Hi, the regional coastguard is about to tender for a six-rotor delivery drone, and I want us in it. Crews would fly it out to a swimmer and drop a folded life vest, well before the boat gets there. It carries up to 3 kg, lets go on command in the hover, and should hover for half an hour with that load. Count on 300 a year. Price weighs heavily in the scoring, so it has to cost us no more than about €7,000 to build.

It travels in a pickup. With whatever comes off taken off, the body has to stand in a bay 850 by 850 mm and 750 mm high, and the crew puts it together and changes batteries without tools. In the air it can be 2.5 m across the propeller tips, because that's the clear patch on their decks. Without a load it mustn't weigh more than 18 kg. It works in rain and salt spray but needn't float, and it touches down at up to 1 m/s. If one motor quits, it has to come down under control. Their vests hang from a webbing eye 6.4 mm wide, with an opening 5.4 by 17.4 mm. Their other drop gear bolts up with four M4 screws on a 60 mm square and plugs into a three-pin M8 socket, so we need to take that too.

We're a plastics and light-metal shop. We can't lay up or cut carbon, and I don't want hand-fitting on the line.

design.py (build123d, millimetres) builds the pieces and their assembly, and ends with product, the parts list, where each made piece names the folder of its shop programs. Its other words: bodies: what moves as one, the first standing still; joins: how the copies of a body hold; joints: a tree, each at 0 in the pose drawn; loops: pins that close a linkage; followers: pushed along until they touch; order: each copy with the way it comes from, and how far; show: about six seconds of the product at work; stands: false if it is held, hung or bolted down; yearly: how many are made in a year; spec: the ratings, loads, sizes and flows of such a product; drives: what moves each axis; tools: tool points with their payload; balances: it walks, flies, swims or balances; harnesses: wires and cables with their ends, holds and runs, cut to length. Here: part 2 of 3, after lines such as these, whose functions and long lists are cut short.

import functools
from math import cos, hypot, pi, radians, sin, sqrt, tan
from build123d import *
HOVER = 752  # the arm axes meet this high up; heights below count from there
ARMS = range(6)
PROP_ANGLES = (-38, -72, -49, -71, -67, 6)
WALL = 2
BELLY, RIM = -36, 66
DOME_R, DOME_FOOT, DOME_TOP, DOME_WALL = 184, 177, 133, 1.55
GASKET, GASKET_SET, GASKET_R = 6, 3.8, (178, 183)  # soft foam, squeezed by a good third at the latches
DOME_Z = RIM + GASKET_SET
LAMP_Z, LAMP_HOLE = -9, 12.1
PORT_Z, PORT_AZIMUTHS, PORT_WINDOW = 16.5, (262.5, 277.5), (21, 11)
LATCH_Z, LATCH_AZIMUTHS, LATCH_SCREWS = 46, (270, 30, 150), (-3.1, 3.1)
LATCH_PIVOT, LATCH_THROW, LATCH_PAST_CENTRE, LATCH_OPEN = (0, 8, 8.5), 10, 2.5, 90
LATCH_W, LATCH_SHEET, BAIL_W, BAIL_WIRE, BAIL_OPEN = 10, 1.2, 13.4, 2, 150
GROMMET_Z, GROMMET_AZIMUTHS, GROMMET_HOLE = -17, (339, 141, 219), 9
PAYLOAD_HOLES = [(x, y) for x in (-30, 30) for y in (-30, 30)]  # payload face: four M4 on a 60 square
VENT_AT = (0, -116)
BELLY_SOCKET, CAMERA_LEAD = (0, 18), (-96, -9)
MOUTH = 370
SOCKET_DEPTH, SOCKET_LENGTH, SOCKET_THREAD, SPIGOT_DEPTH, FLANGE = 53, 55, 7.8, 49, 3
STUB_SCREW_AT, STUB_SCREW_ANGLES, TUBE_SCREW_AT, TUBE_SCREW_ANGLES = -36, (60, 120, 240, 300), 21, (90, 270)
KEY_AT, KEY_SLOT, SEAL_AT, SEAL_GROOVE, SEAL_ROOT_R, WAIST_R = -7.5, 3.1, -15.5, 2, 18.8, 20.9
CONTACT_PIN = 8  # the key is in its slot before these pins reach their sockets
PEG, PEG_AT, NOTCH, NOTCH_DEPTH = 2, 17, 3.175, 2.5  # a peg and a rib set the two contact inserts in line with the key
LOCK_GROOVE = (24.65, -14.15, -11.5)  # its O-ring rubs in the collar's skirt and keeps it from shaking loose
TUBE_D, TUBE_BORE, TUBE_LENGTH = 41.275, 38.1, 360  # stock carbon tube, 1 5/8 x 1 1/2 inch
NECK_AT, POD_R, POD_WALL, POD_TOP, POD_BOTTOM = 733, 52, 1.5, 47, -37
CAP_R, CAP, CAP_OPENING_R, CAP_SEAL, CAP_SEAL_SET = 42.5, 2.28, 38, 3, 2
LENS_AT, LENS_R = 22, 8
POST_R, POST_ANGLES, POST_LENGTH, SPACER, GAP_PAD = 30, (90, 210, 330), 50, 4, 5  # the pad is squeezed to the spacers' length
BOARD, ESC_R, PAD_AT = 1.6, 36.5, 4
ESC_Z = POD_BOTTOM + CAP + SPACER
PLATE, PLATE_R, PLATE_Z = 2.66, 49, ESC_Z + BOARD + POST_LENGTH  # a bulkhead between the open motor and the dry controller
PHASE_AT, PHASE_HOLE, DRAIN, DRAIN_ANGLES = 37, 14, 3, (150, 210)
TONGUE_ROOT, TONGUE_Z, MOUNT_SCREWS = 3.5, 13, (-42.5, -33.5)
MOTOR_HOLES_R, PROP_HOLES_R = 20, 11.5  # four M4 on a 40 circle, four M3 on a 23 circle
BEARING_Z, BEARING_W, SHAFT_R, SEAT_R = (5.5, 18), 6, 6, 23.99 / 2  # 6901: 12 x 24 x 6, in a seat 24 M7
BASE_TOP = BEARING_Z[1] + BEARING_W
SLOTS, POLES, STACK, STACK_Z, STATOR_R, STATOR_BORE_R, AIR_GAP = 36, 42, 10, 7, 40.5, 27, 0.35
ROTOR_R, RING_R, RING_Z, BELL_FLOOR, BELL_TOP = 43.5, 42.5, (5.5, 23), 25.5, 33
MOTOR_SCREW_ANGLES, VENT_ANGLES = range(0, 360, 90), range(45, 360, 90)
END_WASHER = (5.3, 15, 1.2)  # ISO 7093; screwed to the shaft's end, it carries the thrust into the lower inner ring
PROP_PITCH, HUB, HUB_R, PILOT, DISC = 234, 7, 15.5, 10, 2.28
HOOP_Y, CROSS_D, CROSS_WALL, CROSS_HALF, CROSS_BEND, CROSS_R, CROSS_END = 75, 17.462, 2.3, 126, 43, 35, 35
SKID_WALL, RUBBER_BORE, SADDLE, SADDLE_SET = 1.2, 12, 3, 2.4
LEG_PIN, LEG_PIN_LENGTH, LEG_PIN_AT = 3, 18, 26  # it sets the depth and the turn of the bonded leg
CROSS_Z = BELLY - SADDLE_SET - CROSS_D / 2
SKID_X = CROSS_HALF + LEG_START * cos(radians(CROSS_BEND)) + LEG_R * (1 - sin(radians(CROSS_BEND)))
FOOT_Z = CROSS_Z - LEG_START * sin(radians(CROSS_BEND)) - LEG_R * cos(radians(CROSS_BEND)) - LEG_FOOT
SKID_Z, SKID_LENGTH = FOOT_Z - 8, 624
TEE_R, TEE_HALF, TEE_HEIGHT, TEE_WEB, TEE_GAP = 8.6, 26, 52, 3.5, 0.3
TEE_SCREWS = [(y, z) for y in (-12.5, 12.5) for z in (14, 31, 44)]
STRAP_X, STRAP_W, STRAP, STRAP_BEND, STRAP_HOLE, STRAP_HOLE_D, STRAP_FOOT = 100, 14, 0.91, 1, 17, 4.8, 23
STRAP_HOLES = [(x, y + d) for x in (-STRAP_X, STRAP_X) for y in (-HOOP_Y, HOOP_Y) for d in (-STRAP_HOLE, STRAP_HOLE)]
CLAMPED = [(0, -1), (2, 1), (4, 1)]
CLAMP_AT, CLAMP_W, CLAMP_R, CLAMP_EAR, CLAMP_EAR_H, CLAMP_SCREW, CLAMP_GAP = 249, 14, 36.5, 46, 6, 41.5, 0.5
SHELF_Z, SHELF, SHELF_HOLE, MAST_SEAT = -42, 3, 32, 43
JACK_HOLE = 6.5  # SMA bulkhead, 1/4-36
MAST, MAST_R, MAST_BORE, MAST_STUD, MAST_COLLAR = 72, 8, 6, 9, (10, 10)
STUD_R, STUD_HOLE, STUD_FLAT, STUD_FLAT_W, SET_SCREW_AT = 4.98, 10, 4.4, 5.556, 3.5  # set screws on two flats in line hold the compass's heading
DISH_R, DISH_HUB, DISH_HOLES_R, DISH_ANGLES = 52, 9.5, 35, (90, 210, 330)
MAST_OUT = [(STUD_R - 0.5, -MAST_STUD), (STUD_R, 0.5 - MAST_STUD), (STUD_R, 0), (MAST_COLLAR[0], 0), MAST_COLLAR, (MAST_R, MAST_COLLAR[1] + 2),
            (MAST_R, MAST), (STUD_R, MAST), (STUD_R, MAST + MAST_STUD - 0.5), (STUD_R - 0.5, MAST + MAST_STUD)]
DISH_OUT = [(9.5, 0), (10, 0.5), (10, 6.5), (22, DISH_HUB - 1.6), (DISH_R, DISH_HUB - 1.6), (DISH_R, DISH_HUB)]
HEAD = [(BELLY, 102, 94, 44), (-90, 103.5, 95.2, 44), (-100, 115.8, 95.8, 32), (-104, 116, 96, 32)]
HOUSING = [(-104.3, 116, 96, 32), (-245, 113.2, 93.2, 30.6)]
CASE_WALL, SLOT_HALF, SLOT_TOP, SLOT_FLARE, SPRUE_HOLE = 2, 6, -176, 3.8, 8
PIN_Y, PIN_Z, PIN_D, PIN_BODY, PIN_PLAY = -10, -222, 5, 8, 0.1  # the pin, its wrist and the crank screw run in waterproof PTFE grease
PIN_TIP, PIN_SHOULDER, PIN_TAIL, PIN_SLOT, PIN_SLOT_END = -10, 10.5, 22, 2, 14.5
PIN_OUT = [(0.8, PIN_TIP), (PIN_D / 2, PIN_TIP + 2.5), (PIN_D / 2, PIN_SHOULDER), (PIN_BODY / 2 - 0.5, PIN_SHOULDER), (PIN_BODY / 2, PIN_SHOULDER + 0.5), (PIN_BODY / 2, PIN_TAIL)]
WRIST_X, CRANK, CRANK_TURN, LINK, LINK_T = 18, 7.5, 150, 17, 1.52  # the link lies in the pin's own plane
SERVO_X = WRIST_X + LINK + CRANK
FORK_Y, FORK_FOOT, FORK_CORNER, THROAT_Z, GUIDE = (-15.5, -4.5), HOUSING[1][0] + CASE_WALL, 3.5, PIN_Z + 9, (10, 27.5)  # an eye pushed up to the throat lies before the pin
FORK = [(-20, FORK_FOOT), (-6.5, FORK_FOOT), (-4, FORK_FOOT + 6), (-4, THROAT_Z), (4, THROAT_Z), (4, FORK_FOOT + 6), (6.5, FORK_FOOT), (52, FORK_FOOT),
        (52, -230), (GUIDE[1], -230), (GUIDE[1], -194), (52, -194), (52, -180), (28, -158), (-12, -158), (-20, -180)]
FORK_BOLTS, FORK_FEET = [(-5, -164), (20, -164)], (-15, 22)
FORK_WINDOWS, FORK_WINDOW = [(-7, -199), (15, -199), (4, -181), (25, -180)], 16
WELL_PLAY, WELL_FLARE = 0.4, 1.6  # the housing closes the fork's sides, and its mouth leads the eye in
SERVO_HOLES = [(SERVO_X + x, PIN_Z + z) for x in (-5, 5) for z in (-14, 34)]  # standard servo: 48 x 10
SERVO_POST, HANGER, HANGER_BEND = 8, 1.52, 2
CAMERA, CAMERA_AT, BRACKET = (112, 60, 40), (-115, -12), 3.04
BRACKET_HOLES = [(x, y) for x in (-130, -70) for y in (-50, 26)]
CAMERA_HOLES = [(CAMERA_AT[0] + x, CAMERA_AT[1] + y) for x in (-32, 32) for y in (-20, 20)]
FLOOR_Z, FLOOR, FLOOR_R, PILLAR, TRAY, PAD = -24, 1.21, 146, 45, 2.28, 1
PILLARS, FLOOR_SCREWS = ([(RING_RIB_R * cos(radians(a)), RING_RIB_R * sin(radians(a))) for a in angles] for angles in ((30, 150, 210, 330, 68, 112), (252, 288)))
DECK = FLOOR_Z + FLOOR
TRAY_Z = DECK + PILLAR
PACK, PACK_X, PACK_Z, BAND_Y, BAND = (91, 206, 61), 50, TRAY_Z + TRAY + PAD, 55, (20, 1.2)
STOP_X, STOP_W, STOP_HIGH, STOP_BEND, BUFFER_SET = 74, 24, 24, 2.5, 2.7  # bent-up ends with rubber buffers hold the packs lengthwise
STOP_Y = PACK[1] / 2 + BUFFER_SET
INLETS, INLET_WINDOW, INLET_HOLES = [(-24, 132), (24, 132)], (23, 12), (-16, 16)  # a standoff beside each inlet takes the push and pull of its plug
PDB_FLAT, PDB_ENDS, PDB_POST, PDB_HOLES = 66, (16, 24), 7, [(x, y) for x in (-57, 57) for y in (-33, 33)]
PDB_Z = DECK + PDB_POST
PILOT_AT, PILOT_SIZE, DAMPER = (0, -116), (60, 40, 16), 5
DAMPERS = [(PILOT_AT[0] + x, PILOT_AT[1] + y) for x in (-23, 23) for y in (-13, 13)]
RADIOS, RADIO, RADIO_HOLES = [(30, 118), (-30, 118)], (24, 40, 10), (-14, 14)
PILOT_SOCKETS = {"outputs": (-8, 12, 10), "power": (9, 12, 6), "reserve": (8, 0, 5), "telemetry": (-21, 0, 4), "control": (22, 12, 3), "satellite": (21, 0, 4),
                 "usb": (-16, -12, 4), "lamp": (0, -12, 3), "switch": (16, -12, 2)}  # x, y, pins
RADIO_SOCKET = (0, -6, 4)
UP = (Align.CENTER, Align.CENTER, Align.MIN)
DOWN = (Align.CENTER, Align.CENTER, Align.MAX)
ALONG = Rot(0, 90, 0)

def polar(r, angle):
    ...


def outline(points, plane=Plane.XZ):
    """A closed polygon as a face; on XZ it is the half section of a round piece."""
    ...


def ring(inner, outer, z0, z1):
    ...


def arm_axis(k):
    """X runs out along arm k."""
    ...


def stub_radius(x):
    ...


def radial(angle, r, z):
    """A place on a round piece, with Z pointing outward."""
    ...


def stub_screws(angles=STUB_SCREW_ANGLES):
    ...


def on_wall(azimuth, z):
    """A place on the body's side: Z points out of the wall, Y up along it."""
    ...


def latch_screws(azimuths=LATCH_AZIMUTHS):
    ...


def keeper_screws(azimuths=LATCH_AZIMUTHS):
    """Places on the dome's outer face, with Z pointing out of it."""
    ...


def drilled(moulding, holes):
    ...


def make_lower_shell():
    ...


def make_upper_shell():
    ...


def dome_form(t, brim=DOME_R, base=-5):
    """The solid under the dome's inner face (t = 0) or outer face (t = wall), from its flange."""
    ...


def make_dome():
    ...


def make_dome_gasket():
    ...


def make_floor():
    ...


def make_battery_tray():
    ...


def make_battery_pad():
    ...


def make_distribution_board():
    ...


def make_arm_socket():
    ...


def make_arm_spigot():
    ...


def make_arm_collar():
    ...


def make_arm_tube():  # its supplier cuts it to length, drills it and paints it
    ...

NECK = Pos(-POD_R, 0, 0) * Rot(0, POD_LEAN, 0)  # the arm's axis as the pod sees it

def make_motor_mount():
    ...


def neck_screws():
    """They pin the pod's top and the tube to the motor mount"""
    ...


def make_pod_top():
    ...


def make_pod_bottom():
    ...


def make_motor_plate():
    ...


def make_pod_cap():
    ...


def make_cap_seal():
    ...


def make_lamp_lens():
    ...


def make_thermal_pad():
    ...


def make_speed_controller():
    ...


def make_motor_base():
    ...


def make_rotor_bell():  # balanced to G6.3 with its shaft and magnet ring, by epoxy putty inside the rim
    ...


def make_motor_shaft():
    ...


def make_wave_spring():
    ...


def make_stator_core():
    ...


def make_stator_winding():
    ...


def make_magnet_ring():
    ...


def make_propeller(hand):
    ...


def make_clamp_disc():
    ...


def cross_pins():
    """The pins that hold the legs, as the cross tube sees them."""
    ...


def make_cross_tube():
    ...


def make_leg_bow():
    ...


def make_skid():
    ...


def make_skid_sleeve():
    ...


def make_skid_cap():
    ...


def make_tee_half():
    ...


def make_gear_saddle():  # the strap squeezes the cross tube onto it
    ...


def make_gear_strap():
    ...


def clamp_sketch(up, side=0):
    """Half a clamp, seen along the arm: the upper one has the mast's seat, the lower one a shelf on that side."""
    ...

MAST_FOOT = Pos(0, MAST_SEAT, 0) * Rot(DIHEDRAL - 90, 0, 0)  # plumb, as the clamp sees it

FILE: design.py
def clamp_half(up, side=0):
    """Z runs out along the stub, whose taper the bore has."""
    with BuildPart() as p:
        extrude(clamp_sketch(up, side), CLAMP_W / 2, both=True)
        Cone(stub_radius(CLAMP_AT - CLAMP_W / 2), stub_radius(CLAMP_AT + CLAMP_W / 2), CLAMP_W, mode=Mode.SUBTRACT)
        with Locations([Pos(x, 0, 0) * Rot(90, 0, 0) for x in (-CLAMP_SCREW, CLAMP_SCREW)]):
            Cylinder(1.7 if up > 0 else 1.5, 2 * CLAMP_EAR_H + 1, mode=Mode.SUBTRACT)
        if up > 0:
            with Locations(MAST_FOOT):
                Box(24, 24, 5, align=UP, mode=Mode.SUBTRACT)
                Cylinder(STUD_HOLE / 2, 14, align=DOWN, mode=Mode.SUBTRACT)
                with Locations(radial(0, 0, -SET_SCREW_AT)):
                    Cylinder(1.5, 12, align=UP, mode=Mode.SUBTRACT)
        else:
            with Locations(Pos(side * SHELF_HOLE, SHELF_Z, 0) * Rot(90, 0, 0)):
                Cylinder(JACK_HOLE / 2, SHELF, align=UP, mode=Mode.SUBTRACT)
                with Locations((side * 5, 0)):
                    Box(10, JACK_HOLE, SHELF, align=UP, mode=Mode.SUBTRACT)
    return p.part


def make_clamp_top():
    return clamp_half(1)


def make_clamp_bottom_left():
    return clamp_half(-1, 1)


def make_clamp_bottom_right():
    with BuildPart() as p:
        add(mirror(clamp_half(-1, 1), Plane.YZ, mode=Mode.PRIVATE))
    return p.part


def make_antenna_mast():
    with BuildPart() as p:
        revolve(outline(MAST_OUT + [(MAST_BORE / 2, MAST + MAST_STUD), (MAST_BORE / 2, -MAST_STUD)]))
        with Locations([radial(0, STUD_FLAT, z) for z in (-SET_SCREW_AT, MAST + SET_SCREW_AT)]):
            Box(STUD_FLAT_W, STUD_HOLE, 1, align=UP, mode=Mode.SUBTRACT)
    return p.part


def make_antenna_plate():
    with BuildPart() as p:
        revolve(outline(DISH_OUT + [(STUD_HOLE / 2, DISH_HUB), (STUD_HOLE / 2, 0)]))
        with Locations(radial(0, 0, SET_SCREW_AT)):
            Cylinder(1.5, 12, align=UP, mode=Mode.SUBTRACT)
        with Locations([polar(DISH_HOLES_R, a) for a in DISH_ANGLES]):
            Cylinder(1.7, DISH_HUB, align=UP, mode=Mode.SUBTRACT)
    return p.part


# ---------------------------------------------------------------- release unit and camera

def case_form(rows, inset=0.0):
    with BuildPart() as p:
        for z, width, depth, corner in rows:
            with BuildSketch(Plane.XY.offset(z)):
                RectangleRounded(width - 2 * inset, depth - 2 * inset, corner - inset)
        loft(ruled=True)
    return p.part


def head_moulding():
    z, *size = HEAD[-1]
    with BuildPart() as p:
        add(case_form(HEAD))
        add(case_form([HEAD[-1], (z - 2.5, *size)], 1.15))  # this lip centres the housing
        add(case_form([(BELLY - CASE_WALL, *HEAD[0][1:]), *HEAD[1:], (z - 3, *size)], CASE_WALL), mode=Mode.SUBTRACT)
        for spots, d in ((PAYLOAD_HOLES, 4.5), ([BELLY_SOCKET], 16)):
            with Locations([(x, y, BELLY) for x, y in spots]):
                Cylinder(d / 2, CASE_WALL, align=DOWN, mode=Mode.SUBTRACT)
    return p.part


def make_release_head():
    return drilled(head_moulding(), [(Pos(0, 0, BELLY), SPRUE_HOLE)])


def sling_slot(grow=0.0):
    """The arch that runs through the housing from front to back, but for the well round the fork."""
    front, back = (y + way * (WELL_PLAY + CASE_WALL - grow) for y, way in zip(FORK_Y, (-1, 1)))
    with BuildPart() as p:
        with BuildSketch(Plane.XZ) as s:
            low, half = HOUSING[1][0] - 1, SLOT_HALF + grow
            Polygon((-half - SLOT_FLARE, low), (half + SLOT_FLARE, low), (half, SLOT_TOP + grow), (-half, SLOT_TOP + grow), align=None)
            fillet(s.vertices().group_by(Axis.Y)[-1], half - 1)
        extrude(amount=60, both=True)
        extrude(outline([(front, low), (back, low), (back + 1, SLOT_TOP + 5), (front - 1, SLOT_TOP + 5)], Plane.YZ), 20, both=True, mode=Mode.SUBTRACT)
    return p.part


def housing_form(inset=0.0):
    with BuildPart() as p:
        add(case_form([HOUSING[0], (HOUSING[1][0] + inset, *HOUSING[1][1:])], inset))
        fillet(p.edges().group_by(Axis.Z)[0], 3 - inset)
        add(sling_slot(inset), mode=Mode.SUBTRACT)
    return p.part


def well_mouth():
    (front, back), width = FORK_Y, 2 * FORK[6][0] - 1
    with BuildPart() as p:
        for z, flare in ((FORK_FOOT - CASE_WALL, WELL_FLARE), (FORK_FOOT - 0.6, 0.05), (FORK_FOOT, 0)):
            with BuildSketch(Plane.XY.offset(z)), Locations((0, PIN_Y)):
                Rectangle(width + 2 * flare, back - front + 2 * flare)
        loft(ruled=True)
    return p.part


def make_release_housing():
    z, *size = HOUSING[0]
    with BuildPart() as p:
        add(housing_form())
        add(housing_form(CASE_WALL), mode=Mode.SUBTRACT)
        add(case_form([HOUSING[0], (z - 2.7, *size)], 1), mode=Mode.SUBTRACT)
        add(well_mouth(), mode=Mode.SUBTRACT)
        with Locations([(x, sum(FORK_Y) / 2, FORK_FOOT) for x in FORK_FEET]):
            Cylinder(1.7, CASE_WALL, align=DOWN, mode=Mode.SUBTRACT)
    return p.part


def hanger(way):
    """An angle from the payload face down to the fork; way 1 lies behind the fork, -1 ahead of it."""
    y, top = FORK_Y[way > 0], BELLY - CASE_WALL
    hole_x, hole_y = PAYLOAD_HOLES[-1]
    edge = way * (hole_y + 6)
    with BuildPart() as p:
        with BuildSketch(Plane.YZ) as s:
            corners = [(y, -171), (y + way * HANGER, -171), (y + way * HANGER, top - HANGER), (edge, top - HANGER), (edge, top), (y, top)]
            Polygon(*corners[::way], align=None)
            fillet(s.vertices().sort_by_distance(corners[2])[0], HANGER_BEND)
            fillet(s.vertices().sort_by_distance(corners[5])[0], HANGER_BEND + HANGER)
        extrude(amount=hole_x + 6, both=True)
        fillet(p.edges().filter_by(Axis.Z).group_by(Axis.Y)[-(way > 0)], 6)
        with BuildSketch(Plane.XZ.offset(-y)):
            Polygon((-hole_x - 6, top - 12), (-hole_x - 6, -172), (-12, -172), (-12, -158), align=None)
            Polygon((hole_x + 6, top - 12), (27, -158), (27, -172), (hole_x + 6, -172), align=None)
            for x, z, r in ((2, -76, 22), (5, -124, 16)):
                with Locations((x, z)):
                    Circle(r)
            with Locations(FORK_BOLTS):
                Circle(2.25)
        extrude(amount=HANGER + 1, both=True, mode=Mode.SUBTRACT)
        with Locations([(x, way * hole_y, top) for x in (-hole_x, hole_x)]):
            Cylinder(2.25, 4, mode=Mode.SUBTRACT)
        with Locations((*BELLY_SOCKET, top)):
            Cylinder(9, 4, mode=Mode.SUBTRACT)
    return p.part


def make_front_hanger():
    return hanger(-1)


def make_rear_hanger():
    return hanger(1)


def make_release_fork():
    with BuildPart() as p:
        with BuildSketch(Plane.XZ.offset(-FORK_Y[1])) as s:
            Polygon(*FORK, align=None)
            fillet([s.vertices().sort_by_distance(FORK[k])[0] for k in (3, 4, 9, 10, 12, 13, 14, 15)], FORK_CORNER)
            for spots, d in ((FORK_BOLTS, 4.5), (SERVO_HOLES, 3), (FORK_WINDOWS, FORK_WINDOW)):
                with Locations(spots):
                    Circle(d / 2, mode=Mode.SUBTRACT)
        extrude(amount=FORK_Y[1] - FORK_Y[0])
        with Locations(Pos(0, PIN_Y, PIN_Z) * ALONG):
            nose, body = (PIN_D + PIN_PLAY) / 2, (PIN_BODY + PIN_PLAY) / 2
            Cylinder(nose, 2 * GUIDE[1], mode=Mode.SUBTRACT)
            with Locations((0, 0, GUIDE[0])):
                Cylinder(body, GUIDE[1] - GUIDE[0], align=UP, mode=Mode.SUBTRACT)
                Cone(nose, body, (body - nose) * tan(radians(31)), align=DOWN, mode=Mode.SUBTRACT)
        with Locations([(x, sum(FORK_Y) / 2, FORK_FOOT) for x in FORK_FEET]):
            Cylinder(1.5, 7.5, align=UP, mode=Mode.SUBTRACT)
            Cylinder(1.25, 9, align=UP, mode=Mode.SUBTRACT)
    return p.part


def make_release_pin():
    with BuildPart() as p:
        revolve(outline([(0, PIN_TIP), *PIN_OUT, (0, PIN_TAIL)]))
        with Locations((0, 0, PIN_SLOT_END)):
            Box(2 * PIN_BODY, PIN_SLOT, PIN_TAIL, align=UP, mode=Mode.SUBTRACT)
        with Locations(radial(90, 0, WRIST_X)):
            Cylinder(1.49, 2 * PIN_BODY, mode=Mode.SUBTRACT)
    return p.part


def make_release_link():
    with BuildPart() as p:
        with BuildSketch() as s:
            Rectangle(LINK, 3)
            with GridLocations(LINK, 1, 2, 1):
                Circle(3.1)
            fillet([v for v in s.vertices() if abs(v.Y) > 1], 1)
            with GridLocations(LINK, 1, 2, 1):
                Circle(1.55, mode=Mode.SUBTRACT)
        extrude(amount=LINK_T)
    return p.part


def make_camera_bracket():
    with BuildPart() as p:
        with BuildSketch():
            with Locations(CAMERA_AT):
                RectangleRounded(CAMERA[0] + 6, CAMERA[1] + 2, 5)
            for x in sorted({x for x, _ in BRACKET_HOLES}):
                with Locations((x, CAMERA_AT[1])):
                    SlotCenterToCenter(BRACKET_HOLES[1][1] - BRACKET_HOLES[0][1], 13, rotation=90)
            with Locations(CAMERA_AT):
                RectangleRounded(50, 44, 6, mode=Mode.SUBTRACT)
                with GridLocations(84, 1, 2, 1):
                    Circle(10, mode=Mode.SUBTRACT)
            with Locations(BRACKET_HOLES):
                Circle(2.25, mode=Mode.SUBTRACT)
        extrude(amount=BRACKET)
        with Locations([(x, y, BRACKET) for x, y in CAMERA_HOLES]):
            CounterSinkHole(1.7, 3.4, counter_sink_angle=90)
    return p.part


# ---------------------------------------------------------------- bought parts

HEADS = {"ISO4762": {3: (5.5, 3, 2.5), 4: (7, 4, 3)}, "ISO7380": {2.5: (4.7, 1.4, 1.5), 3: (5.7, 1.65, 2), 4: (7.6, 2.2, 2.5), 5: (9.5, 2.75, 3)},
         "ISO10642": {3: (6.72, 0, 2)}, "ISO4026": {3: (3, 0, 1.5)}}


def make_screw(standard, d, length):
    across, high, key = HEADS[standard][d]
    r = across / 2
    head = {"ISO4762": [(d / 2, 0), (r, 0), (r, 0.9 * high), (0.9 * r, high)],
            "ISO7380": [(d / 2, 0), (r, 0), (r, 0.2 * high), (0.8 * r, 0.65 * high), (0.45 * r, high)],
            "ISO10642": [(d / 2, d / 2 - r), (r, 0)], "ISO4026": [(r, 0)]}[standard]
    with BuildPart() as p:
        revolve(outline([(0, -length), (0.38 * d, -length), (d / 2, 0.12 * d - length), *head, (0, high)]))
        with BuildSketch(Plane.XY.offset(high)):
            RegularPolygon(key / 2, 6, major_radius=False)
        extrude(amount=-0.42 * d, mode=Mode.SUBTRACT)
    return p.part


def make_nut(d, flats, high):
    with BuildPart() as p:
        with BuildSketch():
            RegularPolygon(flats / 2, 6, major_radius=False)
            Circle(d / 2, mode=Mode.SUBTRACT)
        extrude(amount=high)
    return p.part


def make_bush(bore, outside, z0, z1):
    with BuildPart() as p:
        revolve(ring(bore / 2, outside / 2, z0, z1))
    return p.part


def make_standoff(d, flats, length, stud):
    """Male and female: the stud points to -Z."""
    with BuildPart() as p:
        with BuildSketch():
            RegularPolygon(flats / 2, 6, major_radius=False)
        extrude(amount=length)
        Cylinder(d / 2, stud, align=DOWN)
        with Locations((0, 0, length)):
            Cylinder(d / 2, min(9, length - 1.5), align=DOWN, mode=Mode.SUBTRACT)
    return p.part


def make_bearing_outer():
    with BuildPart() as p:
        revolve(ring(10.2, 12, 0, BEARING_W))
        revolve(ring(8, 10.2, 0.3, BEARING_W - 0.3))
        chamfer(p.edges().filter_by(GeomType.CIRCLE).group_by(SortBy.RADIUS)[-1], 0.3)
        revolve(ring(7.2, 8, 2, BEARING_W - 2))  # the balls
    return p.part


def make_bearing_inner():
    with BuildPart() as p:
        revolve(ring(SHAFT_R, 7.9, 0, BEARING_W))
        revolve(ring(7.15, 8, 1.97, BEARING_W - 1.97), mode=Mode.SUBTRACT)
    return p.part


def make_o_ring(bore, cord):
    with BuildPart() as p:
        Torus((bore + cord) / 2, cord / 2)
    return p.part


CONTACTS = [(0, -5, 3.5), (0, 5, 3.5)] + [(7.5, y, 1) for y in (-3, 0, 3)]  # two for power, three for signals


def make_contact_socket():
    with BuildPart() as p:
        revolve(outline([(0, -13), (13.95, -13), (13.95, 0), (19.5, 0), (19.5, 2), (0, 2)]))
        with Locations((PEG_AT, 0)):
            Cylinder(PEG / 2, 2, align=DOWN)
        for x, y, d in CONTACTS:
            with Locations((x, y, 2)):
                Cylinder(d / 2 + 0.02, 9, align=DOWN, mode=Mode.SUBTRACT)
                Cone(d / 2, d / 2 + 0.7, 1, align=DOWN, mode=Mode.SUBTRACT)
    return p.part


def make_contact_plug():
    with BuildPart() as p:
        revolve(outline([(0, -1.5), (19.3, -1.5), (19.3, 0), (18.55, 0), (18.55, 10), (0, 10)]))
        Box(19.5, NOTCH - 0.1, NOTCH_DEPTH, align=(Align.MIN, Align.CENTER, Align.MIN))
        for x, y, d in CONTACTS:
            with Locations((x, y, 0.8 - CONTACT_PIN)):
                Cylinder(d / 2, CONTACT_PIN, align=UP)
                Cone(d / 2 - 0.35, d / 2, 0.8, align=DOWN)
    return p.part


def make_block(size, corner, sockets=(), holes=(), d=3, depth=6):
    """A unit in a plain case that stands on z = 0, with JST GH sockets on top and tapped holes in its underside."""
    with BuildPart() as p:
        Box(*size, align=UP)
        fillet(p.edges().filter_by(Axis.Z), corner)
        chamfer(p.edges().group_by(Axis.Z)[-1], corner / 3)
        for x, y, pins in sockets:
            with Locations((x, y, size[2])):
                Box(1.25 * pins + 1.5, 4.4, 3.2, align=DOWN, mode=Mode.SUBTRACT)
        if holes:
            with Locations(list(holes)):
                Cylinder(d / 2, depth, align=UP, mode=Mode.SUBTRACT)
    return p.part


def make_battery():
    with BuildPart() as p:
        Box(*PACK, align=UP)
        fillet(p.edges(), 5)
    return p.part


def make_battery_strap():
    width, t = BAND
    high = PACK[2] + PAD + TRAY
    with BuildPart() as p:
        for grow, mode in ((t, Mode.ADD), (0, Mode.SUBTRACT)):
            with BuildSketch(Plane.XZ) as s, Locations((0, high / 2)):
                Rectangle(PACK[0] + 2 * grow, high + 2 * grow)
                fillet(s.vertices().group_by(Axis.Y)[-1], 5 + grow)
            extrude(amount=width / 2, both=True, mode=mode)
    return p.part


def make_battery_socket():
    with BuildPart() as p:
        with BuildSketch():
            RectangleRounded(40, 15, 4)
            with Locations([(x, 0) for x in INLET_HOLES]):
                Circle(1.6, mode=Mode.SUBTRACT)
        extrude(amount=3)
        with BuildSketch(Plane.XY.offset(-8)):
            RectangleRounded(INLET_WINDOW[0] - 0.4, INLET_WINDOW[1] - 0.4, 2)
        extrude(amount=16)
    return p.part


def make_radio():
    with BuildPart() as p:
        add(make_block(RADIO, 2, [RADIO_SOCKET], [(0, y) for y in RADIO_HOLES]))
        with Locations(Pos(0, RADIO[1] / 2, RADIO[2] / 2) * Rot(-90, 0, 0)):
            Cylinder(3.175, 6, align=UP)
    return p.part


def make_camera():
    w, d, h = CAMERA
    with BuildPart() as p:
        Box(w, d, h, align=DOWN)
        fillet(p.edges().filter_by(Axis.Z), 8)
        chamfer(p.edges().group_by(Axis.Z)[0], 4)
        with Locations((4, 0, -h)), GridLocations(5, 1, 11, 1):
            Box(2.5, 42, 4, mode=Mode.SUBTRACT)
        with Locations((-38, 0, -h)):
            Cylinder(9, 3, align=DOWN)
            Cylinder(6.5, 3, align=DOWN, mode=Mode.SUBTRACT)
        with Locations([(x - CAMERA_AT[0], y - CAMERA_AT[1]) for x, y in CAMERA_HOLES]):
            Cylinder(1.5, 7, align=DOWN, mode=Mode.SUBTRACT)
    return p.part


def make_status_lamp():
    with BuildPart() as p:
        with BuildSketch(Plane.XZ):
            with BuildLine():
                Polyline((0, 8), (0, -12), (6, -12), (6, 0), (11.5, 0), (11.5, 2), (10.5, 2))
                TangentArc((0, 8), (10.5, 2), tangent=(1, 0))
            make_face()
        revolve()
    return p.part


def make_port(mouth, proud):
    """A sealed panel unit; its button stands proud, its socket lies sunk."""
    with BuildPart() as p:
        with BuildSketch():
            RectangleRounded(28, 15, 2)
        extrude(amount=1.5)
        Box(PORT_WINDOW[0] - 0.2, PORT_WINDOW[1] - 0.2, 14, align=DOWN)
        with BuildSketch(Plane.XY.offset(1.5)):
            RectangleRounded(*mouth, 1.2)
        extrude(amount=proud, mode=Mode.ADD if proud > 0 else Mode.SUBTRACT)
    return p.part


def make_grommet(bore, hole=GROMMET_HOLE, wall=WALL):
    r = hole / 2
    with BuildPart() as p:
        revolve(outline([(bore / 2, 1.2), (r + 0.5, 1.2), (r + 1.2, 0), (r, 0), (r, -wall), (r + 1, -wall), (r, -wall - 1.5), (bore / 2, -wall - 1.5)]))
    return p.part


def make_belly_socket():
    with BuildPart() as p:
        revolve(outline([(0, -8), (4, -8), (4, WALL), (6, WALL), (6, WALL + 3), (4, WALL + 3), (4, WALL + 6), (0, WALL + 6)]))
    return p.part


def latch_points():
    """The lever's pivot, the bail's pin on the lever, and the keeper's hook. The pin lies past the line from hook to pivot, so the pull keeps the lever shut."""
    pivot = (on_wall(0, LATCH_Z) * Pos(*LATCH_PIVOT)).position
    hook = Vector(DOME_R, 0, DOME_Z + DOME_WALL + LATCH_SHEET + BAIL_WIRE / 2)
    pull = (pivot - hook).normalized()
    return pivot, pivot + pull * LATCH_THROW + pull.rotate(Axis.Y, 90) * LATCH_PAST_CENTRE, hook


def make_latch_base():
    wall, (_, y, z) = on_wall(0, LATCH_Z), LATCH_PIVOT
    with BuildPart() as p:
        revolve(on_wall(-4.3, LATCH_Z) * outline([(-12, 0), (11, 0), (11, LATCH_SHEET), (-12, LATCH_SHEET)], Plane.YZ), revolution_arc=8.6)
        with BuildSketch(Plane(wall * Plane.YZ.location)), Locations((y, z)):
            Circle(2.5)
            Rectangle(5, z - LATCH_SHEET / 2, align=(Align.CENTER, Align.MAX))
        extrude(amount=LATCH_W / 2 - LATCH_SHEET - 0.1, both=True)
        with Locations(wall * Pos(*LATCH_PIVOT) * ALONG):
            Cylinder(1.2, LATCH_W)
    return drilled(p.part, [(s, 3.2) for s in latch_screws([0])])


def make_latch_lever():
    """A channel that straddles the base's lug; its toe stops on the base."""
    side, (_, y, z) = Plane(on_wall(0, LATCH_Z) * Plane.YZ.location), LATCH_PIVOT
    pin, back = side.to_local_coords(latch_points()[1]), [(y, z + 4.5), (-5, z + 5.5), (-22, z - 1)]
    with BuildPart() as p:
        with BuildSketch(side):
            Polygon(*back, (-22, z - 3), (-11, LATCH_SHEET), (-8, LATCH_SHEET), (-4, z - 3), (y, z - 4.5), align=None)
            with Locations((y, z)):
                Circle(4.5)
                Circle(1.25, mode=Mode.SUBTRACT)
            with Locations((pin.X, pin.Y)):
                Circle(BAIL_WIRE / 2 + 0.05, mode=Mode.SUBTRACT)
        extrude(amount=LATCH_W / 2, both=True)
        hollow = [(u, v - LATCH_SHEET) for u, v in back] + [(-22, 0), (y + 5, 0), (y + 5, z + 5), (y, z + 5)]
        extrude(outline(hollow, side), LATCH_W / 2 - LATCH_SHEET, both=True, mode=Mode.SUBTRACT)
    return p.part


def make_latch_bail():
    _, pin, hook = latch_points()
    with BuildPart() as p:
        with BuildSketch(Plane((pin + hook) / 2, x_dir=hook - pin, z_dir=(hook - pin).rotate(Axis.Y, 90)), mode=Mode.PRIVATE) as loop:
            RectangleRounded((hook - pin).length, BAIL_W, 1.5)
        with BuildSketch(Plane(pin, z_dir=(0, 1, 0))):
            Circle(BAIL_WIRE / 2)
        sweep(path=loop.sketch.wire())
    return p.part


def make_latch_keeper():
    """A strip that is screwed to the dome, lies on its flange and ends in a hook."""
    hook = latch_points()[2] - Vector(0, 0, DOME_Z)
    with BuildPart() as p:
        with BuildSketch(), Locations((DOME_R, 0)):
            Rectangle(16, LATCH_W, align=(Align.MAX, Align.CENTER))
            with Locations((-14, 0)):
                RectangleRounded(9, 23, 2)
        extrude(amount=20)
        add(Rot(0, 0, 90) * dome_form(DOME_WALL + LATCH_SHEET, DOME_R + 1), mode=Mode.INTERSECT)
        add(Rot(0, 0, 90) * dome_form(DOME_WALL, DOME_R + 1), mode=Mode.SUBTRACT)
        revolve(p.faces().sort_by(Axis.X)[-1], Axis(hook, (0, -1, 0)), 160)
    return drilled(p.part, [(s, 3.2) for s in keeper_screws([0])])


def make_antenna_jack():
    with BuildPart() as p:
        Box(13, 11, 11, align=UP)
        Cylinder(3.175, 11, align=DOWN)
    return p.part


def make_rod_antenna(length, root, tip, lean):
    """An SMA plug, a knuckle set to lean, and the sheathed rod, which hangs toward -Z."""
    with BuildPart() as rod:
        revolve(outline([(0, 0), (root / 2, -3), (root / 2, -0.55 * length), (tip / 2, 2 - length), (tip / 4, -length), (0, -length)]))
    with BuildPart() as p:
        revolve(outline([(3.175, 0), (4.5, 0), (4.5, -12), (0, -12), (0, -5.5), (3.175, -5.5)]))
        with Locations(Pos(0, 0, -8) * Rot(0, lean, 0)):
            add(rod.part)
    return p.part


def make_satellite_antenna():
    with BuildPart() as p:
        with BuildSketch(Plane.XZ):
            with BuildLine():
                Polyline((0, 19), (0, 0), (DISH_R - 1, 0), (DISH_R - 1, 4))
                TangentArc((0, 19), (DISH_R - 1, 4), tangent=(1, 0))
            make_face()
        revolve()
        with Locations([polar(DISH_HOLES_R, a) for a in DISH_ANGLES]):
            Cylinder(1.5, 6, align=UP, mode=Mode.SUBTRACT)
    return p.part


def make_servo():
    """The output points to -Y from the case's face at y = 0."""
    with BuildPart() as p:
        with BuildSketch(Plane.XZ), Locations((0, 10)):
            RectangleRounded(20, 40, 2)
        extrude(amount=-26)
        with BuildSketch(Plane.XZ.offset(-7)), Locations((0, 10)):
            RectangleRounded(18, 55, 2)
            with GridLocations(10, 48, 2, 2):
                Circle(1.7, mode=Mode.SUBTRACT)
        extrude(amount=-2.5)
        Cylinder(3, 6, rotation=(-90, 0, 0), align=UP, mode=Mode.SUBTRACT)
    return p.part


def make_servo_crank():
    """The splined output with its clamped horn."""
    with BuildPart() as p:
        with BuildSketch(Plane.XZ.offset(1.2)):
            Circle(5.5)
            with Locations((-CRANK / 2, 0)):
                SlotCenterToCenter(CRANK, 6.5)
            with Locations((-CRANK, 0)):
                Circle(1, mode=Mode.SUBTRACT)
        extrude(amount=3)
        with Locations(Pos(0, -1.2, 0) * Rot(-90, 0, 0)):
            Cylinder(2.97, 7.2, align=UP)
    return p.part


def make_shoulder_screw(shoulder):
    with BuildPart() as p:
        revolve(outline([(0, -3), (1, -3), (1, 0), (1.5, 0), (1.5, shoulder), (2.5, shoulder), (2.5, shoulder + 1.5), (0, shoulder + 1.5)]))
        with BuildSketch(Plane.XY.offset(shoulder + 1.5)):
            RegularPolygon(0.75, 6, major_radius=False)
        extrude(amount=-1, mode=Mode.SUBTRACT)
    return p.part


# The folded vest hangs askew; rows: x along it, middle across, middle height, thickness, height
VEST_FOLDS = [[(-62, -6, -530, 32, 124), (-25, -16, -552, 44, 132), (25, -20, -590, 48, 148), (72, -20, -632, 40, 166), (110, -17, -670, 26, 152)],
              [(-60, 18, -526, 30, 108), (-20, 26, -546, 48, 118), (28, 28, -572, 56, 132), (75, 30, -602, 56, 156), (122, 32, -632, 44, 158)]]
VEST_TURN, VEST_COLLAR, VEST_BANDS, VEST_BAND_LEAN = -35, (22, -474, 35), [(-24, -552), (42, -604)], 20


def vest_folds(grow=0.0):
    with BuildPart() as p:
        for fold in VEST_FOLDS:
            for along, across, height, thick, high in fold:
                with BuildSketch(Plane.YZ.rotated((0, 0, VEST_TURN)).offset(along)), Locations((across, height)):
                    RectangleRounded(thick + 2 * grow, high + 2 * grow, 0.45 * thick + grow)
            loft()
    return p.part


@functools.cache
def make_life_vest():
    x, z, r = VEST_COLLAR
    with BuildPart() as p:
        add(vest_folds())
        with BuildPart(mode=Mode.PRIVATE) as collar:
            with BuildSketch(Plane.XZ.offset(-PIN_Y)), Locations((x, z - 40)):
                SlotCenterToCenter(80, 2 * r, rotation=90)
            extrude(amount=22, both=True)
            fillet(collar.edges().filter_by(Plane.XZ), 14)
        add(collar.part)
    return p.part

def make_vest_sling():
    """Webbing: an eye gathered on the pin and two legs to the vest."""
    with BuildPart() as p:
        with BuildSketch(Plane.YZ), Locations((PIN_Y, PIN_Z - 12.2)):
            SlotCenterToCenter(24, 10, rotation=90)
            with Locations((0, 6)):
                SlotCenterToCenter(12, PIN_D + 0.4, rotation=90, mode=Mode.SUBTRACT)
        extrude(amount=3.2, both=True)
        legs = [[(-246, 0, 6), (-270, -1, 24), (-340, 1, 32), (-385, 2, 26), (-426, -6, 10), (-510, -30, 12)],
                [(-246, 0, 6), (-270, 3, 22), (-340, 24, 36), (-385, 33, 36), (-455, 46, 28), (-500, 42, 24)]]
        for y, rows in zip((PIN_Y - 1.6, PIN_Y + 1.6), legs):
            for z, x, width in rows:
                with BuildSketch(Plane.XY.offset(z)), Locations((x, y)):
                    Rectangle(width, 2)
            loft(ruled=True)
        add(make_life_vest(), mode=Mode.SUBTRACT)
    return p.part.solids().sort_by(SortBy.VOLUME)[-1]


def make_vest_band(along, height):
    """A rubber band that keeps the vest folded."""
    with BuildPart() as p:
        with Locations(Rot(0, 0, VEST_TURN) * Pos(along, 0, height) * Rot(0, VEST_BAND_LEAN, 0)):
            Box(2, 200, 300)
        add(vest_folds(1.5), mode=Mode.INTERSECT)
        add([make_life_vest(), make_vest_sling(), make_vest_belt()], mode=Mode.SUBTRACT)
    return p.part.solids().sort_by(SortBy.VOLUME)[-1]


def make_vest_belt():
    with BuildPart() as p:
        extrude(outline([(66, -640), (86, -668), (33, -752), (8, -720)], Plane.XZ.offset(8)), 1, both=True)
        add(make_life_vest(), mode=Mode.SUBTRACT)
    return p.part.solids().sort_by(SortBy.VOLUME)[-1]


# ---------------------------------------------------------------- places

BODY = Pos(0, 0, HOVER)
FLIP = Rot(180, 0, 0)
ARM = [BODY * arm_axis(k) for k in ARMS]
COUPLING = [a * Pos(MOUTH, 0, 0) * ALONG * Rot(0, 0, 180 * (1 - k % 2)) for k, a in enumerate(ARM)]  # key up on clockwise arms, down on the others
POD = [a * Pos(NECK_AT, 0, 0) * NECK.inverse() for a in ARM]
MOTOR = [pod * Pos(0, 0, PLATE_Z + PLATE) for pod in POD]
ROTOR = [m * Rot(0, 0, angle) for m, angle in zip(MOTOR, PROP_ANGLES)]
POSTS = [pod * Pos(*polar(POST_R, a)) for pod in POD for a in POST_ANGLES]
LEGS = [BODY * Rot(0, 0, turn) * Pos(SKID_X, y, 0) for turn in (0, 180) for y in (-HOOP_Y, HOOP_Y)]
SKIDS = [BODY * Pos(x, 0, SKID_Z) * Rot(90, 0, 0) for x in (SKID_X, -SKID_X)]
TEES = [leg * Pos(0, 0, SKID_Z) * Plane.YZ.location for leg in LEGS]
CLAMPS = [ARM[k] * Pos(CLAMP_AT, 0, 0) * Plane.YZ.location for k, _ in CLAMPED]
JACKS = [ARM[k] * Pos(CLAMP_AT, side * SHELF_HOLE, SHELF_Z) for k, side in CLAMPED]
RODS = [jack * Pos(0, 0, -SHELF - 2.5) for jack in JACKS]
DISH = CLAMPS[0] * MAST_FOOT * Pos(0, 0, MAST)
LATCHES = [BODY * Rot(0, 0, a) for a in LATCH_AZIMUTHS]
DOME = BODY * Pos(0, 0, DOME_Z)
PORTS = [BODY * on_wall(a, PORT_Z) for a in PORT_AZIMUTHS]
GROMMETS = [BODY * on_wall(a, GROMMET_Z) for a in GROMMET_AZIMUTHS]
LAMP = BODY * on_wall(270, LAMP_Z)
BACK = Rot(-90, 0, 0)
SERVO_Y = FORK_Y[1] + SERVO_POST - 7
PLUG_AT = -SPIGOT_DEPTH
SET_SCREWS = [CLAMPS[0] * MAST_FOOT * radial(0, STUD_FLAT + 6, z) for z in (-SET_SCREW_AT, MAST + SET_SCREW_AT)]
BUFFERS = [BODY * Rot(0, 0, turn) * Pos(x, STOP_Y, TRAY_Z + STOP_HIGH - STRAP_W / 2 - 1) * Rot(90, 0, 0) for turn in (0, 180) for x in (-STOP_X, STOP_X)]

if __name__ == "__main__":
    insert, socket, spigot, collar, tube = make_bush(4, 5, -8, 0), make_arm_socket(), make_arm_spigot(), make_arm_collar(), make_arm_tube()
    contact_socket, contact_plug, o_ring, key = make_contact_socket(), make_contact_plug(), make_o_ring(37.5, 1.5), make_bush(0, 3, 0, 6)
    pod_top, pod_bottom, motor_plate, pod_cap, cap_seal = make_pod_top(), make_pod_bottom(), make_motor_plate(), make_pod_cap(), make_cap_seal()
    lens, thermal_pad, controller, post, spacer = make_lamp_lens(), make_thermal_pad(), make_speed_controller(), make_standoff(2.5, 4.5, POST_LENGTH, 4), make_bush(2.7, 5, 0, SPACER)
    base, core, winding, magnets, bell, shaft = make_motor_base(), make_stator_core(), make_stator_winding(), make_magnet_ring(), make_rotor_bell(), make_motor_shaft()
    outer, inner, wave, end_washer = make_bearing_outer(), make_bearing_inner(), make_wave_spring(), make_bush(*END_WASHER[:2], -END_WASHER[2], 0)
    cw, ccw, disc, mount = make_propeller(-1), make_propeller(1), make_clamp_disc(), make_motor_mount()
    cross, bow, skid, skid_sleeve, skid_cap, tee, strap = make_cross_tube(), make_leg_bow(), make_skid(), make_skid_sleeve(), make_skid_cap(), make_tee_half(), make_gear_strap()
    clamp_top, clamp_left, jack, jack_nut, grommet = make_clamp_top(), make_clamp_bottom_left(), make_antenna_jack(), make_nut(6.35, 8, 2), make_grommet(1.8)
    latch_base, latch_lever, bail, keeper = make_latch_base(), make_latch_lever(), make_latch_bail(), make_latch_keeper()
    saddle, spring_pin, board_insert = make_gear_saddle(), make_bush(1.8, LEG_PIN, -LEG_PIN_LENGTH / 2, LEG_PIN_LENGTH / 2), make_bush(3, 4, -6, 0)
    lock_ring, phase_grommet = make_o_ring(49, 2), make_grommet(6.2, PHASE_HOLE, PLATE)
    pillar, stud, damper, radio = make_standoff(4, 7, PILLAR, 8), make_standoff(3, 5.5, PDB_POST, 6), make_bush(0, 10, 0, DAMPER), make_radio()
    battery, band, pad, inlet, servo_post = make_battery(), make_battery_strap(), make_battery_pad(), make_battery_socket(), make_standoff(3, 5.5, SERVO_POST, 6)
    nut3, nut4 = make_nut(3, 5.5, 4), make_nut(4, 7, 5)
    screw = functools.cache(make_screw)
    assembly = Compound(children=[
        BODY * make_lower_shell(),  # Lower shell-1
        BODY * make_upper_shell(),  # Upper shell-1
        *[BODY * Pos(x, y, BELLY + 8.2) * insert for x, y in PAYLOAD_HOLES + STRAP_HOLES + BRACKET_HOLES],  # Belly insert
        *[BODY * Pos(x, y, FLOOR_Z) * insert for x, y in PILLARS + FLOOR_SCREWS],  # Floor insert
        *[BODY * Pos(x, y, FLOOR_Z) * board_insert for x, y in PDB_HOLES],  # Board insert
        BODY * Pos(0, 0, RIM + (GASKET_SET - GASKET) / 2) * make_dome_gasket(),  # Dome gasket-1
        DOME * make_dome(),  # Dome-1
        *[place * latch_base for place in LATCHES],  # Latch base
        *[place * latch_lever for place in LATCHES],  # Latch lever
        *[place * bail for place in LATCHES],  # Latch bail
        *[BODY * place * Pos(0, 0, LATCH_SHEET) * screw("ISO7380", 3, 8) for place in latch_screws()],  # Latch screw
        *[BODY * place * Pos(0, 0, -WALL - 0.05) * FLIP * nut3 for place in latch_screws()],  # Latch nut
        *[DOME * Rot(0, 0, a) * keeper for a in LATCH_AZIMUTHS],  # Latch keeper
        *[DOME * place * Pos(0, 0, LATCH_SHEET) * screw("ISO7380", 3, 8) for place in keeper_screws()],  # Keeper screw
        *[DOME * place * Pos(0, 0, -DOME_WALL) * FLIP * nut3 for place in keeper_screws()],  # Keeper nut
        LAMP * make_status_lamp(),  # Status lamp-1
        LAMP * Pos(0, 0, -WALL - 0.55) * FLIP * make_nut(12, 14, 2.5),  # Lamp nut-1
        PORTS[0] * make_port((9, 3.4), -7),  # USB socket-1
        PORTS[1] * make_port((20, 9), 1.5),  # Arming switch-1
        *[place * grommet for place in GROMMETS],  # Coax grommet
        BODY * Pos(*CAMERA_LEAD, BELLY) * FLIP * make_grommet(3.5),  # Camera grommet-1
        BODY * Pos(*BELLY_SOCKET, BELLY) * make_belly_socket(),  # Belly socket-1
        BODY * Pos(*BELLY_SOCKET, BELLY) * FLIP * make_nut(8, 10, 2.5),  # Socket nut-1
        BODY * Pos(*VENT_AT, BELLY) * FLIP * make_block((54, 16, 1.5), 2),  # Membrane vent-1
        BODY * Pos(0, 0, FLOOR_Z) * make_floor(),  # Floor-1
        *[BODY * Pos(x, y, DECK) * screw("ISO7380", 4, 8) for x, y in FLOOR_SCREWS],  # Floor screw
        *[BODY * Pos(x, y, DECK) * stud for x, y in PDB_HOLES],  # Board standoff
        BODY * Pos(0, 0, PDB_Z) * make_distribution_board(),  # Distribution board-1
        *[BODY * Pos(x, y, PDB_Z + BOARD) * screw("ISO7380", 3, 6) for x, y in PDB_HOLES],  # Board screw
        *[BODY * Pos(x, y, DECK) * damper for x, y in DAMPERS],  # Damper
        BODY * Pos(*PILOT_AT, DECK + DAMPER) * make_block(PILOT_SIZE, 3, PILOT_SOCKETS.values()),  # Flight controller-1
        BODY * Pos(*RADIOS[0], DECK) * radio,  # Control receiver-1
        BODY * Pos(*RADIOS[1], DECK) * radio,  # Telemetry radio-1
        *[BODY * Pos(x, y + v, FLOOR_Z) * FLIP * screw("ISO7380", 3, 6) for x, y in RADIOS for v in RADIO_HOLES],  # Radio screw
        *[BODY * Pos(x, y, DECK) * pillar for x, y in PILLARS],  # Tray standoff
        BODY * Pos(0, 0, TRAY_Z) * make_battery_tray(),  # Battery tray-1
        *[BODY * Pos(x, y, TRAY_Z + TRAY) * screw("ISO7380", 4, 10) for x, y in PILLARS],  # Tray screw
        *[BODY * Pos(x, y, TRAY_Z + TRAY) * inlet for x, y in INLETS],  # Power inlet
        *[BODY * Pos(x + v, y, TRAY_Z + TRAY + 3) * screw("ISO7380", 3, 10) for x, y in INLETS for v in INLET_HOLES],  # Inlet screw
        *[BODY * Pos(x + v, y, TRAY_Z) * FLIP * nut3 for x, y in INLETS for v in INLET_HOLES],  # Inlet nut
        *[BODY * Pos(x, 0, TRAY_Z + TRAY) * pad for x in (-PACK_X, PACK_X)],  # Battery pad
        *[place * saddle for place in BUFFERS],  # Pack buffer
        *[BODY * Pos(x, 0, PACK_Z) * battery for x in (-PACK_X, PACK_X)],  # Battery
        *[BODY * Pos(x, y, TRAY_Z) * band for x in (-PACK_X, PACK_X) for y in (-BAND_Y, BAND_Y)],  # Battery strap
        *[c * socket for c in COUPLING],  # Arm socket
        *[c * Pos(0, 0, sum(LOCK_GROOVE[1:]) / 2) * lock_ring for c in COUPLING],  # Collar friction ring
        *[BODY * place * screw("ISO7380", 2.5, 6) for place in stub_screws()],  # Stub screw
        *[c * Pos(0, 0, -SOCKET_DEPTH) * contact_socket for c in COUPLING],  # Contact socket
        *[c * Pos(0, 0, PLUG_AT) * contact_plug for c in COUPLING],  # Contact plug
        *[c * spigot for c in COUPLING],  # Arm spigot
        *[c * Pos(0, 0, SEAL_AT) * o_ring for c in COUPLING],  # Spigot seal
        *[c * radial(0, 17.75, KEY_AT) * key for c in COUPLING],  # Key pin
        *[c * collar for c in COUPLING],  # Arm collar
        *[a * Pos(MOUTH + FLANGE, 0, 0) * ALONG * tube for a in ARM],  # Arm tube
        *[c * radial(a, TUBE_D / 2, TUBE_SCREW_AT) * screw("ISO7380", 2.5, 5) for c in COUPLING for a in TUBE_SCREW_ANGLES],  # Tube screw
        *[pod * NECK * ALONG * mount for pod in POD],  # Motor mount
        *[pod * pod_top for pod in POD],  # Pod top
        *[pod * place * screw("ISO7380", 2.5, 8) for pod in POD for place in neck_screws()],  # Neck screw
        *[pod * pod_bottom for pod in POD],  # Pod bottom
        *[pod * Pos(0, 0, PLATE_Z) * motor_plate for pod in POD],  # Motor plate
        *[m * Pos(x, 0) * screw("ISO7380", 4, 8) for m in MOTOR for x in MOUNT_SCREWS],  # Mount screw
        *[m * Pos(PHASE_AT, 0) * phase_grommet for m in MOTOR],  # Phase grommet
        *[m * base for m in MOTOR],  # Motor base
        *[m * Pos(*polar(MOTOR_HOLES_R, a), -PLATE) * FLIP * screw("ISO7380", 4, 10) for m in MOTOR for a in MOTOR_SCREW_ANGLES],  # Motor screw
        *[m * Pos(0, 0, STACK_Z) * core for m in MOTOR],  # Stator core
        *[m * Pos(0, 0, STACK_Z) * winding for m in MOTOR],  # Stator winding
        *[m * Pos(0, 0, z) * outer for m in MOTOR for z in BEARING_Z],  # Bearing outer ring
        *[r * Pos(0, 0, z) * inner for r in ROTOR for z in BEARING_Z],  # Bearing inner ring
        *[r * magnets for r in ROTOR],  # Rotor magnet ring
        *[r * bell for r in ROTOR],  # Rotor bell
        *[r * shaft for r in ROTOR],  # Motor shaft
        *[r * Pos(0, 0, (BASE_TOP + BELL_FLOOR) / 2) * wave for r in ROTOR],  # Wave spring
        *[r * Pos(0, 0, BEARING_Z[0]) * end_washer for r in ROTOR],  # Shaft washer
        *[r * Pos(0, 0, BEARING_Z[0] - END_WASHER[2]) * FLIP * screw("ISO7380", 5, 10) for r in ROTOR],  # Shaft screw
        *[r * Pos(0, 0, BELL_TOP) * cw for r in ROTOR[::2]],  # Propeller CW
        *[r * Pos(0, 0, BELL_TOP) * ccw for r in ROTOR[1::2]],  # Propeller CCW
        *[r * Pos(0, 0, BELL_TOP + HUB) * disc for r in ROTOR],  # Clamp disc
        *[r * Pos(*polar(PROP_HOLES_R, a), BELL_TOP + HUB + DISC) * screw("ISO4762", 3, 16) for r in ROTOR for a in range(45, 360, 90)],  # Hub screw
        *[place * Pos(0, 0, PLATE_Z) * FLIP * post for place in POSTS],  # Pod standoff
        *[pod * Pos(0, 0, ESC_Z) * controller for pod in POD],  # Speed controller
        *[place * Pos(0, 0, ESC_Z - SPACER) * spacer for place in POSTS],  # Board spacer
        *[pod * Pos(PAD_AT, 0, ESC_Z - SPACER) * thermal_pad for pod in POD],  # Thermal pad
        *[pod * Pos(0, 0, POD_BOTTOM) * pod_cap for pod in POD],  # Pod cap
        *[pod * Pos(0, 0, POD_BOTTOM + CAP) * cap_seal for pod in POD],  # Cap seal
        *[pod * Pos(LENS_AT, 0, POD_BOTTOM + CAP) * lens for pod in POD],  # Lamp lens
        *[place * Pos(0, 0, POD_BOTTOM) * FLIP * screw("ISO7380", 2.5, 12) for place in POSTS],  # Cap screw
        *[BODY * Pos(x, y, BELLY - SADDLE) * saddle for x in (-STRAP_X, STRAP_X) for y in (-HOOP_Y, HOOP_Y)],  # Gear saddle
        *[BODY * Pos(0, y, CROSS_Z) * cross for y in (-HOOP_Y, HOOP_Y)],  # Cross tube
        *[BODY * Pos(x, y, BELLY) * strap for x in (-STRAP_X, STRAP_X) for y in (-HOOP_Y, HOOP_Y)],  # Gear strap
        *[BODY * Pos(x, y, BELLY - STRAP) * FLIP * screw("ISO7380", 4, 10) for x, y in STRAP_HOLES],  # Strap screw
        *[leg * Pos(0, 0, FOOT_Z) * bow for leg in LEGS],  # Leg bow
        *[BODY * Pos(0, y, CROSS_Z) * place * spring_pin for y in (-HOOP_Y, HOOP_Y) for place in cross_pins()],  # Leg pin
        *[place * skid for place in SKIDS],  # Skid
        *[place * skid_sleeve for place in SKIDS],  # Skid sleeve
        *[place * Rot(turn, 0, 0) * Pos(0, 0, SKID_LENGTH / 2) * skid_cap for place in SKIDS for turn in (0, 180)],  # Skid cap
        *[place * Rot(0, turn, 0) * tee for place in TEES for turn in (0, 180)],  # Tee half
        *[place * Pos(y, z, TEE_WEB) * screw("ISO7380", 3, 16) for place in TEES for y, z in TEE_SCREWS],  # Tee screw
        *[place * Pos(y, z, -TEE_WEB) * FLIP * nut3 for place in TEES for y, z in TEE_SCREWS],  # Tee nut
        *[place * clamp_top for place in CLAMPS],  # Clamp top
        CLAMPS[0] * make_clamp_bottom_right(),  # Clamp bottom right-1
        *[place * clamp_left for place in CLAMPS[1:]],  # Clamp bottom left
        *[place * Pos(x, CLAMP_EAR_H, 0) * BACK * screw("ISO4762", 3, 12) for place in CLAMPS for x in (-CLAMP_SCREW, CLAMP_SCREW)],  # Clamp screw
        *[place * jack for place in JACKS],  # Antenna jack
        *[place * Pos(0, 0, -SHELF) * FLIP * jack_nut for place in JACKS],  # Jack nut
        RODS[0] * make_rod_antenna(180, 11, 8, 6.5),  # Control antenna-1
        RODS[1] * Rot(0, 0, 31) * make_rod_antenna(260, 13, 5, 9),  # Telemetry antenna-1
        RODS[2] * Rot(0, 0, -20) * make_rod_antenna(360, 13, 10, 7),  # Video antenna-1
        CLAMPS[0] * MAST_FOOT * make_antenna_mast(),  # Antenna mast-1
        DISH * make_antenna_plate(),  # Antenna plate-1
        *[place * screw("ISO4026", 3, 6) for place in SET_SCREWS],  # Mast set screw
        DISH * Pos(0, 0, DISH_HUB) * make_satellite_antenna(),  # Satellite antenna-1
        *[DISH * Pos(*polar(DISH_HOLES_R, a), DISH_OUT[-2][1]) * FLIP * screw("ISO7380", 3, 6) for a in DISH_ANGLES],  # Antenna screw
        BODY * Pos(0, 0, BELLY - BRACKET) * make_camera_bracket(),  # Camera bracket-1
        BODY * Pos(*CAMERA_AT, BELLY - BRACKET) * make_camera(),  # Camera-1
        *[BODY * Pos(x, y, BELLY) * screw("ISO10642", 3, 8) for x, y in CAMERA_HOLES],  # Camera screw
        *[BODY * Pos(x, y, BELLY - BRACKET) * FLIP * screw("ISO7380", 4, 10) for x, y in BRACKET_HOLES],  # Bracket screw
        BODY * make_release_head(),  # Release head-1
        BODY * make_release_housing(),  # Release housing-1
        BODY * make_front_hanger(),  # Front hanger-1
        BODY * make_rear_hanger(),  # Rear hanger-1
        *[BODY * Pos(x, y, BELLY - CASE_WALL - HANGER) * FLIP * screw("ISO7380", 4, 10) for x, y in PAYLOAD_HOLES],  # Payload screw
        BODY * make_release_fork(),  # Release fork-1
        *[BODY * Pos(x, FORK_Y[0] - HANGER, z) * BACK * FLIP * screw("ISO7380", 4, 20) for x, z in FORK_BOLTS],  # Fork bolt
        *[BODY * Pos(x, FORK_Y[1] + HANGER, z) * BACK * nut4 for x, z in FORK_BOLTS],  # Fork nut
        *[BODY * Pos(x, sum(FORK_Y) / 2, HOUSING[1][0]) * FLIP * screw("ISO7380", 3, 8) for x in FORK_FEET],  # Housing screw
        *[BODY * Pos(x, FORK_Y[1], z) * BACK * servo_post for x, z in SERVO_HOLES],  # Servo standoff
        BODY * Pos(SERVO_X, SERVO_Y, PIN_Z) * make_servo(),  # Release servo-1
        *[BODY * Pos(x, SERVO_Y + 9.5, z) * BACK * screw("ISO7380", 3, 8) for x, z in SERVO_HOLES],  # Servo screw
        BODY * Pos(SERVO_X, SERVO_Y, PIN_Z) * make_servo_crank(),  # Servo crank-1
        BODY * Pos(0, PIN_Y, PIN_Z) * ALONG * make_release_pin(),  # Release pin-1
        BODY * Pos(WRIST_X + LINK / 2, PIN_Y - LINK_T / 2, PIN_Z) * BACK * make_release_link(),  # Release link-1
        BODY * Pos(WRIST_X, PIN_Y - 3, PIN_Z) * BACK * key,  # Wrist pin-1
        BODY * Pos(SERVO_X - CRANK, SERVO_Y - 4.2, PIN_Z) * BACK * FLIP * make_shoulder_screw(4),  # Crank screw-1
        BODY * make_life_vest(),  # Life vest-1
        BODY * make_vest_sling(),  # Vest sling-1
        BODY * make_vest_belt(),  # Vest belt-1
        BODY * make_vest_band(*VEST_BANDS[0]),  # Upper vest band-1
        BODY * make_vest_band(*VEST_BANDS[1]),  # Lower vest band-1
    ])


# ---------------------------------------------------------------- product

def point(place, x=0.0, y=0.0, z=0.0):
    return [round(v, 3) for v in (place * Pos(x, y, z)).position]


def heading(place, x=0.0, y=0.0, z=1.0):
    return [round(v, 6) for v in (place * Pos(x, y, z)).position - place.position]


def copies(name, count, k=0):
    """The k-th set of so many copies."""
    return [f"{name}-{k * count + i + 1}" for i in range(count)]


def thread(d, pitch, start, end, male=False):
    return {"male": male, "d": d, "pitch": pitch, "from": list(start), "to": list(end)}


def standoff_threads(d, pitch, length, stud):
    return [thread(d, pitch, (0, 0, 0), (0, 0, -stud), True), thread(d, pitch, (0, 0, length), (0, 0, max(length - 9, 1.5)))]


def bought(name, finish, material, grams, **more):
    return {"bought": name, "finish": finish, "material": material, "grams": grams, **more}


def put(names, way=None, travel=30, **more):
    return {"put": [names] if isinstance(names, str) else names, **({"from": list(way), "travel": travel} if way else {}), **more}


ALU, SHEET_ALU, NYLON, STAINLESS = "aluminium 6061-T6", "aluminium 5052-H32", "PA6-GF30", "stainless steel 304"
WHITE, BLACK, BLACK_PLASTIC = "white paint", "black anodised", "black plastic"
MOTOR_KIT = "frameless brushless outrunner motor 8110, 100 KV, 36N42P, 44.4 V 900 W, sensorless"
SERVO = "low-profile servo 12 V, 1.8 N m, metal gears 300:1, potentiometer, with clamping horn"
LATCH = "over-centre draw latch with spring wire bail, stainless"
VEST = "folded foam life vest with webbing sling, belt and two rubber bands"
MADE = {
    (NYLON, WHITE): ["Lower shell", "Upper shell", "Pod top", "Pod bottom"],
    (NYLON, BLACK_PLASTIC): ["Tee half"],
    ("ASA", "#d9532c plastic"): ["Dome"],
    ("ASA", BLACK_PLASTIC): ["Release head", "Release housing"],
    ("PC", "clear"): ["Lamp lens"],
    (ALU, BLACK): ["Arm socket", "Arm spigot", "Arm collar", "Motor base", "Rotor bell", "Clamp disc", "Pod cap", "Cross tube", "Camera bracket", "Release fork"],
    ("aluminium 7075-T6", BLACK): ["Leg bow", "Skid"],
    (ALU, "aluminium"): ["Motor mount", "Motor plate", "Clamp top", "Clamp bottom left", "Clamp bottom right", "Antenna mast", "Antenna plate"],
    (SHEET_ALU, BLACK): ["Floor", "Battery tray", "Front hanger", "Rear hanger"],
    ("stainless steel 303", "stainless steel"): ["Motor shaft", "Release pin"],
    ("phosphor bronze", "bronze"): ["Release link"],
    (STAINLESS, "black paint"): ["Gear strap"],
    ("rubber EPDM", "black rubber"): ["Gear saddle", "Skid sleeve", "Skid cap", "Battery pad"],
    ("foam", "black rubber"): ["Dome gasket", "Cap seal"],
    ("silicone", "grey rubber"): ["Thermal pad"],
    ("FR4", "green plastic"): ["Distribution board", "Speed controller"],
}
STANDARD = {
    "INSERT M4x8": ["Belly insert", "Floor insert"], "INSERT M3x6": ["Board insert"], "ORING 49x2": ["Collar friction ring"], "ORING 37.5x1.5": ["Spigot seal"],
    "ISO2338 3x6": ["Key pin", "Wrist pin"], "BEARING 6901": ["Bearing outer ring", "Bearing inner ring"],  # with rubber seals on both sides
}
FASTENERS = {  # screws without a locking nut go in with thread locker, which also seals their holes
    "ISO7380 M2.5x5": ["Tube screw"], "ISO7380 M2.5x6": ["Stub screw"], "ISO7380 M2.5x8": ["Neck screw"], "ISO7380 M2.5x12": ["Cap screw"],
    "ISO7380 M3x6": ["Board screw", "Radio screw", "Antenna screw"], "ISO7380 M3x8": ["Housing screw", "Servo screw", "Latch screw", "Keeper screw"], "ISO7380 M3x10": ["Inlet screw"], "ISO7380 M3x16": ["Tee screw"],
    "ISO7380 M4x10": ["Tray screw", "Motor screw", "Strap screw", "Bracket screw", "Payload screw"], "ISO7380 M4x20": ["Fork bolt"],
    "ISO7380 M4x8": ["Floor screw", "Mount screw"], "ISO7380 M5x10": ["Shaft screw"], "ISO4026 M3x6": ["Mast set screw"],
    "ISO4762 M3x12": ["Clamp screw"], "ISO4762 M3x16": ["Hub screw"], "ISO10642 M3x8": ["Camera screw"], "ISO10511 M3": ["Tee nut", "Latch nut", "Keeper nut", "Inlet nut"], "ISO10511 M4": ["Fork nut"],
}
PIECES = {
    **{name: {"folder": name.lower().replace(" ", "_"), "material": material, "finish": finish} for (material, finish), names in MADE.items() for name in names},
    **{name: {"bought": size} for size, names in STANDARD.items() for name in names},
    **{name: {"bought": size, "material": STAINLESS, "finish": "blackened steel"} for size, names in FASTENERS.items() for name in names},
    "Pack buffer": {"folder": "gear_saddle", "material": "rubber EPDM", "finish": "black rubber"},
    **{f"Propeller {hand}": bought(f"carbon propeller 28 x 9.2 {hand}, balanced", BLACK_PLASTIC, "carbon fibre", 90) for hand in ("CW", "CCW")},
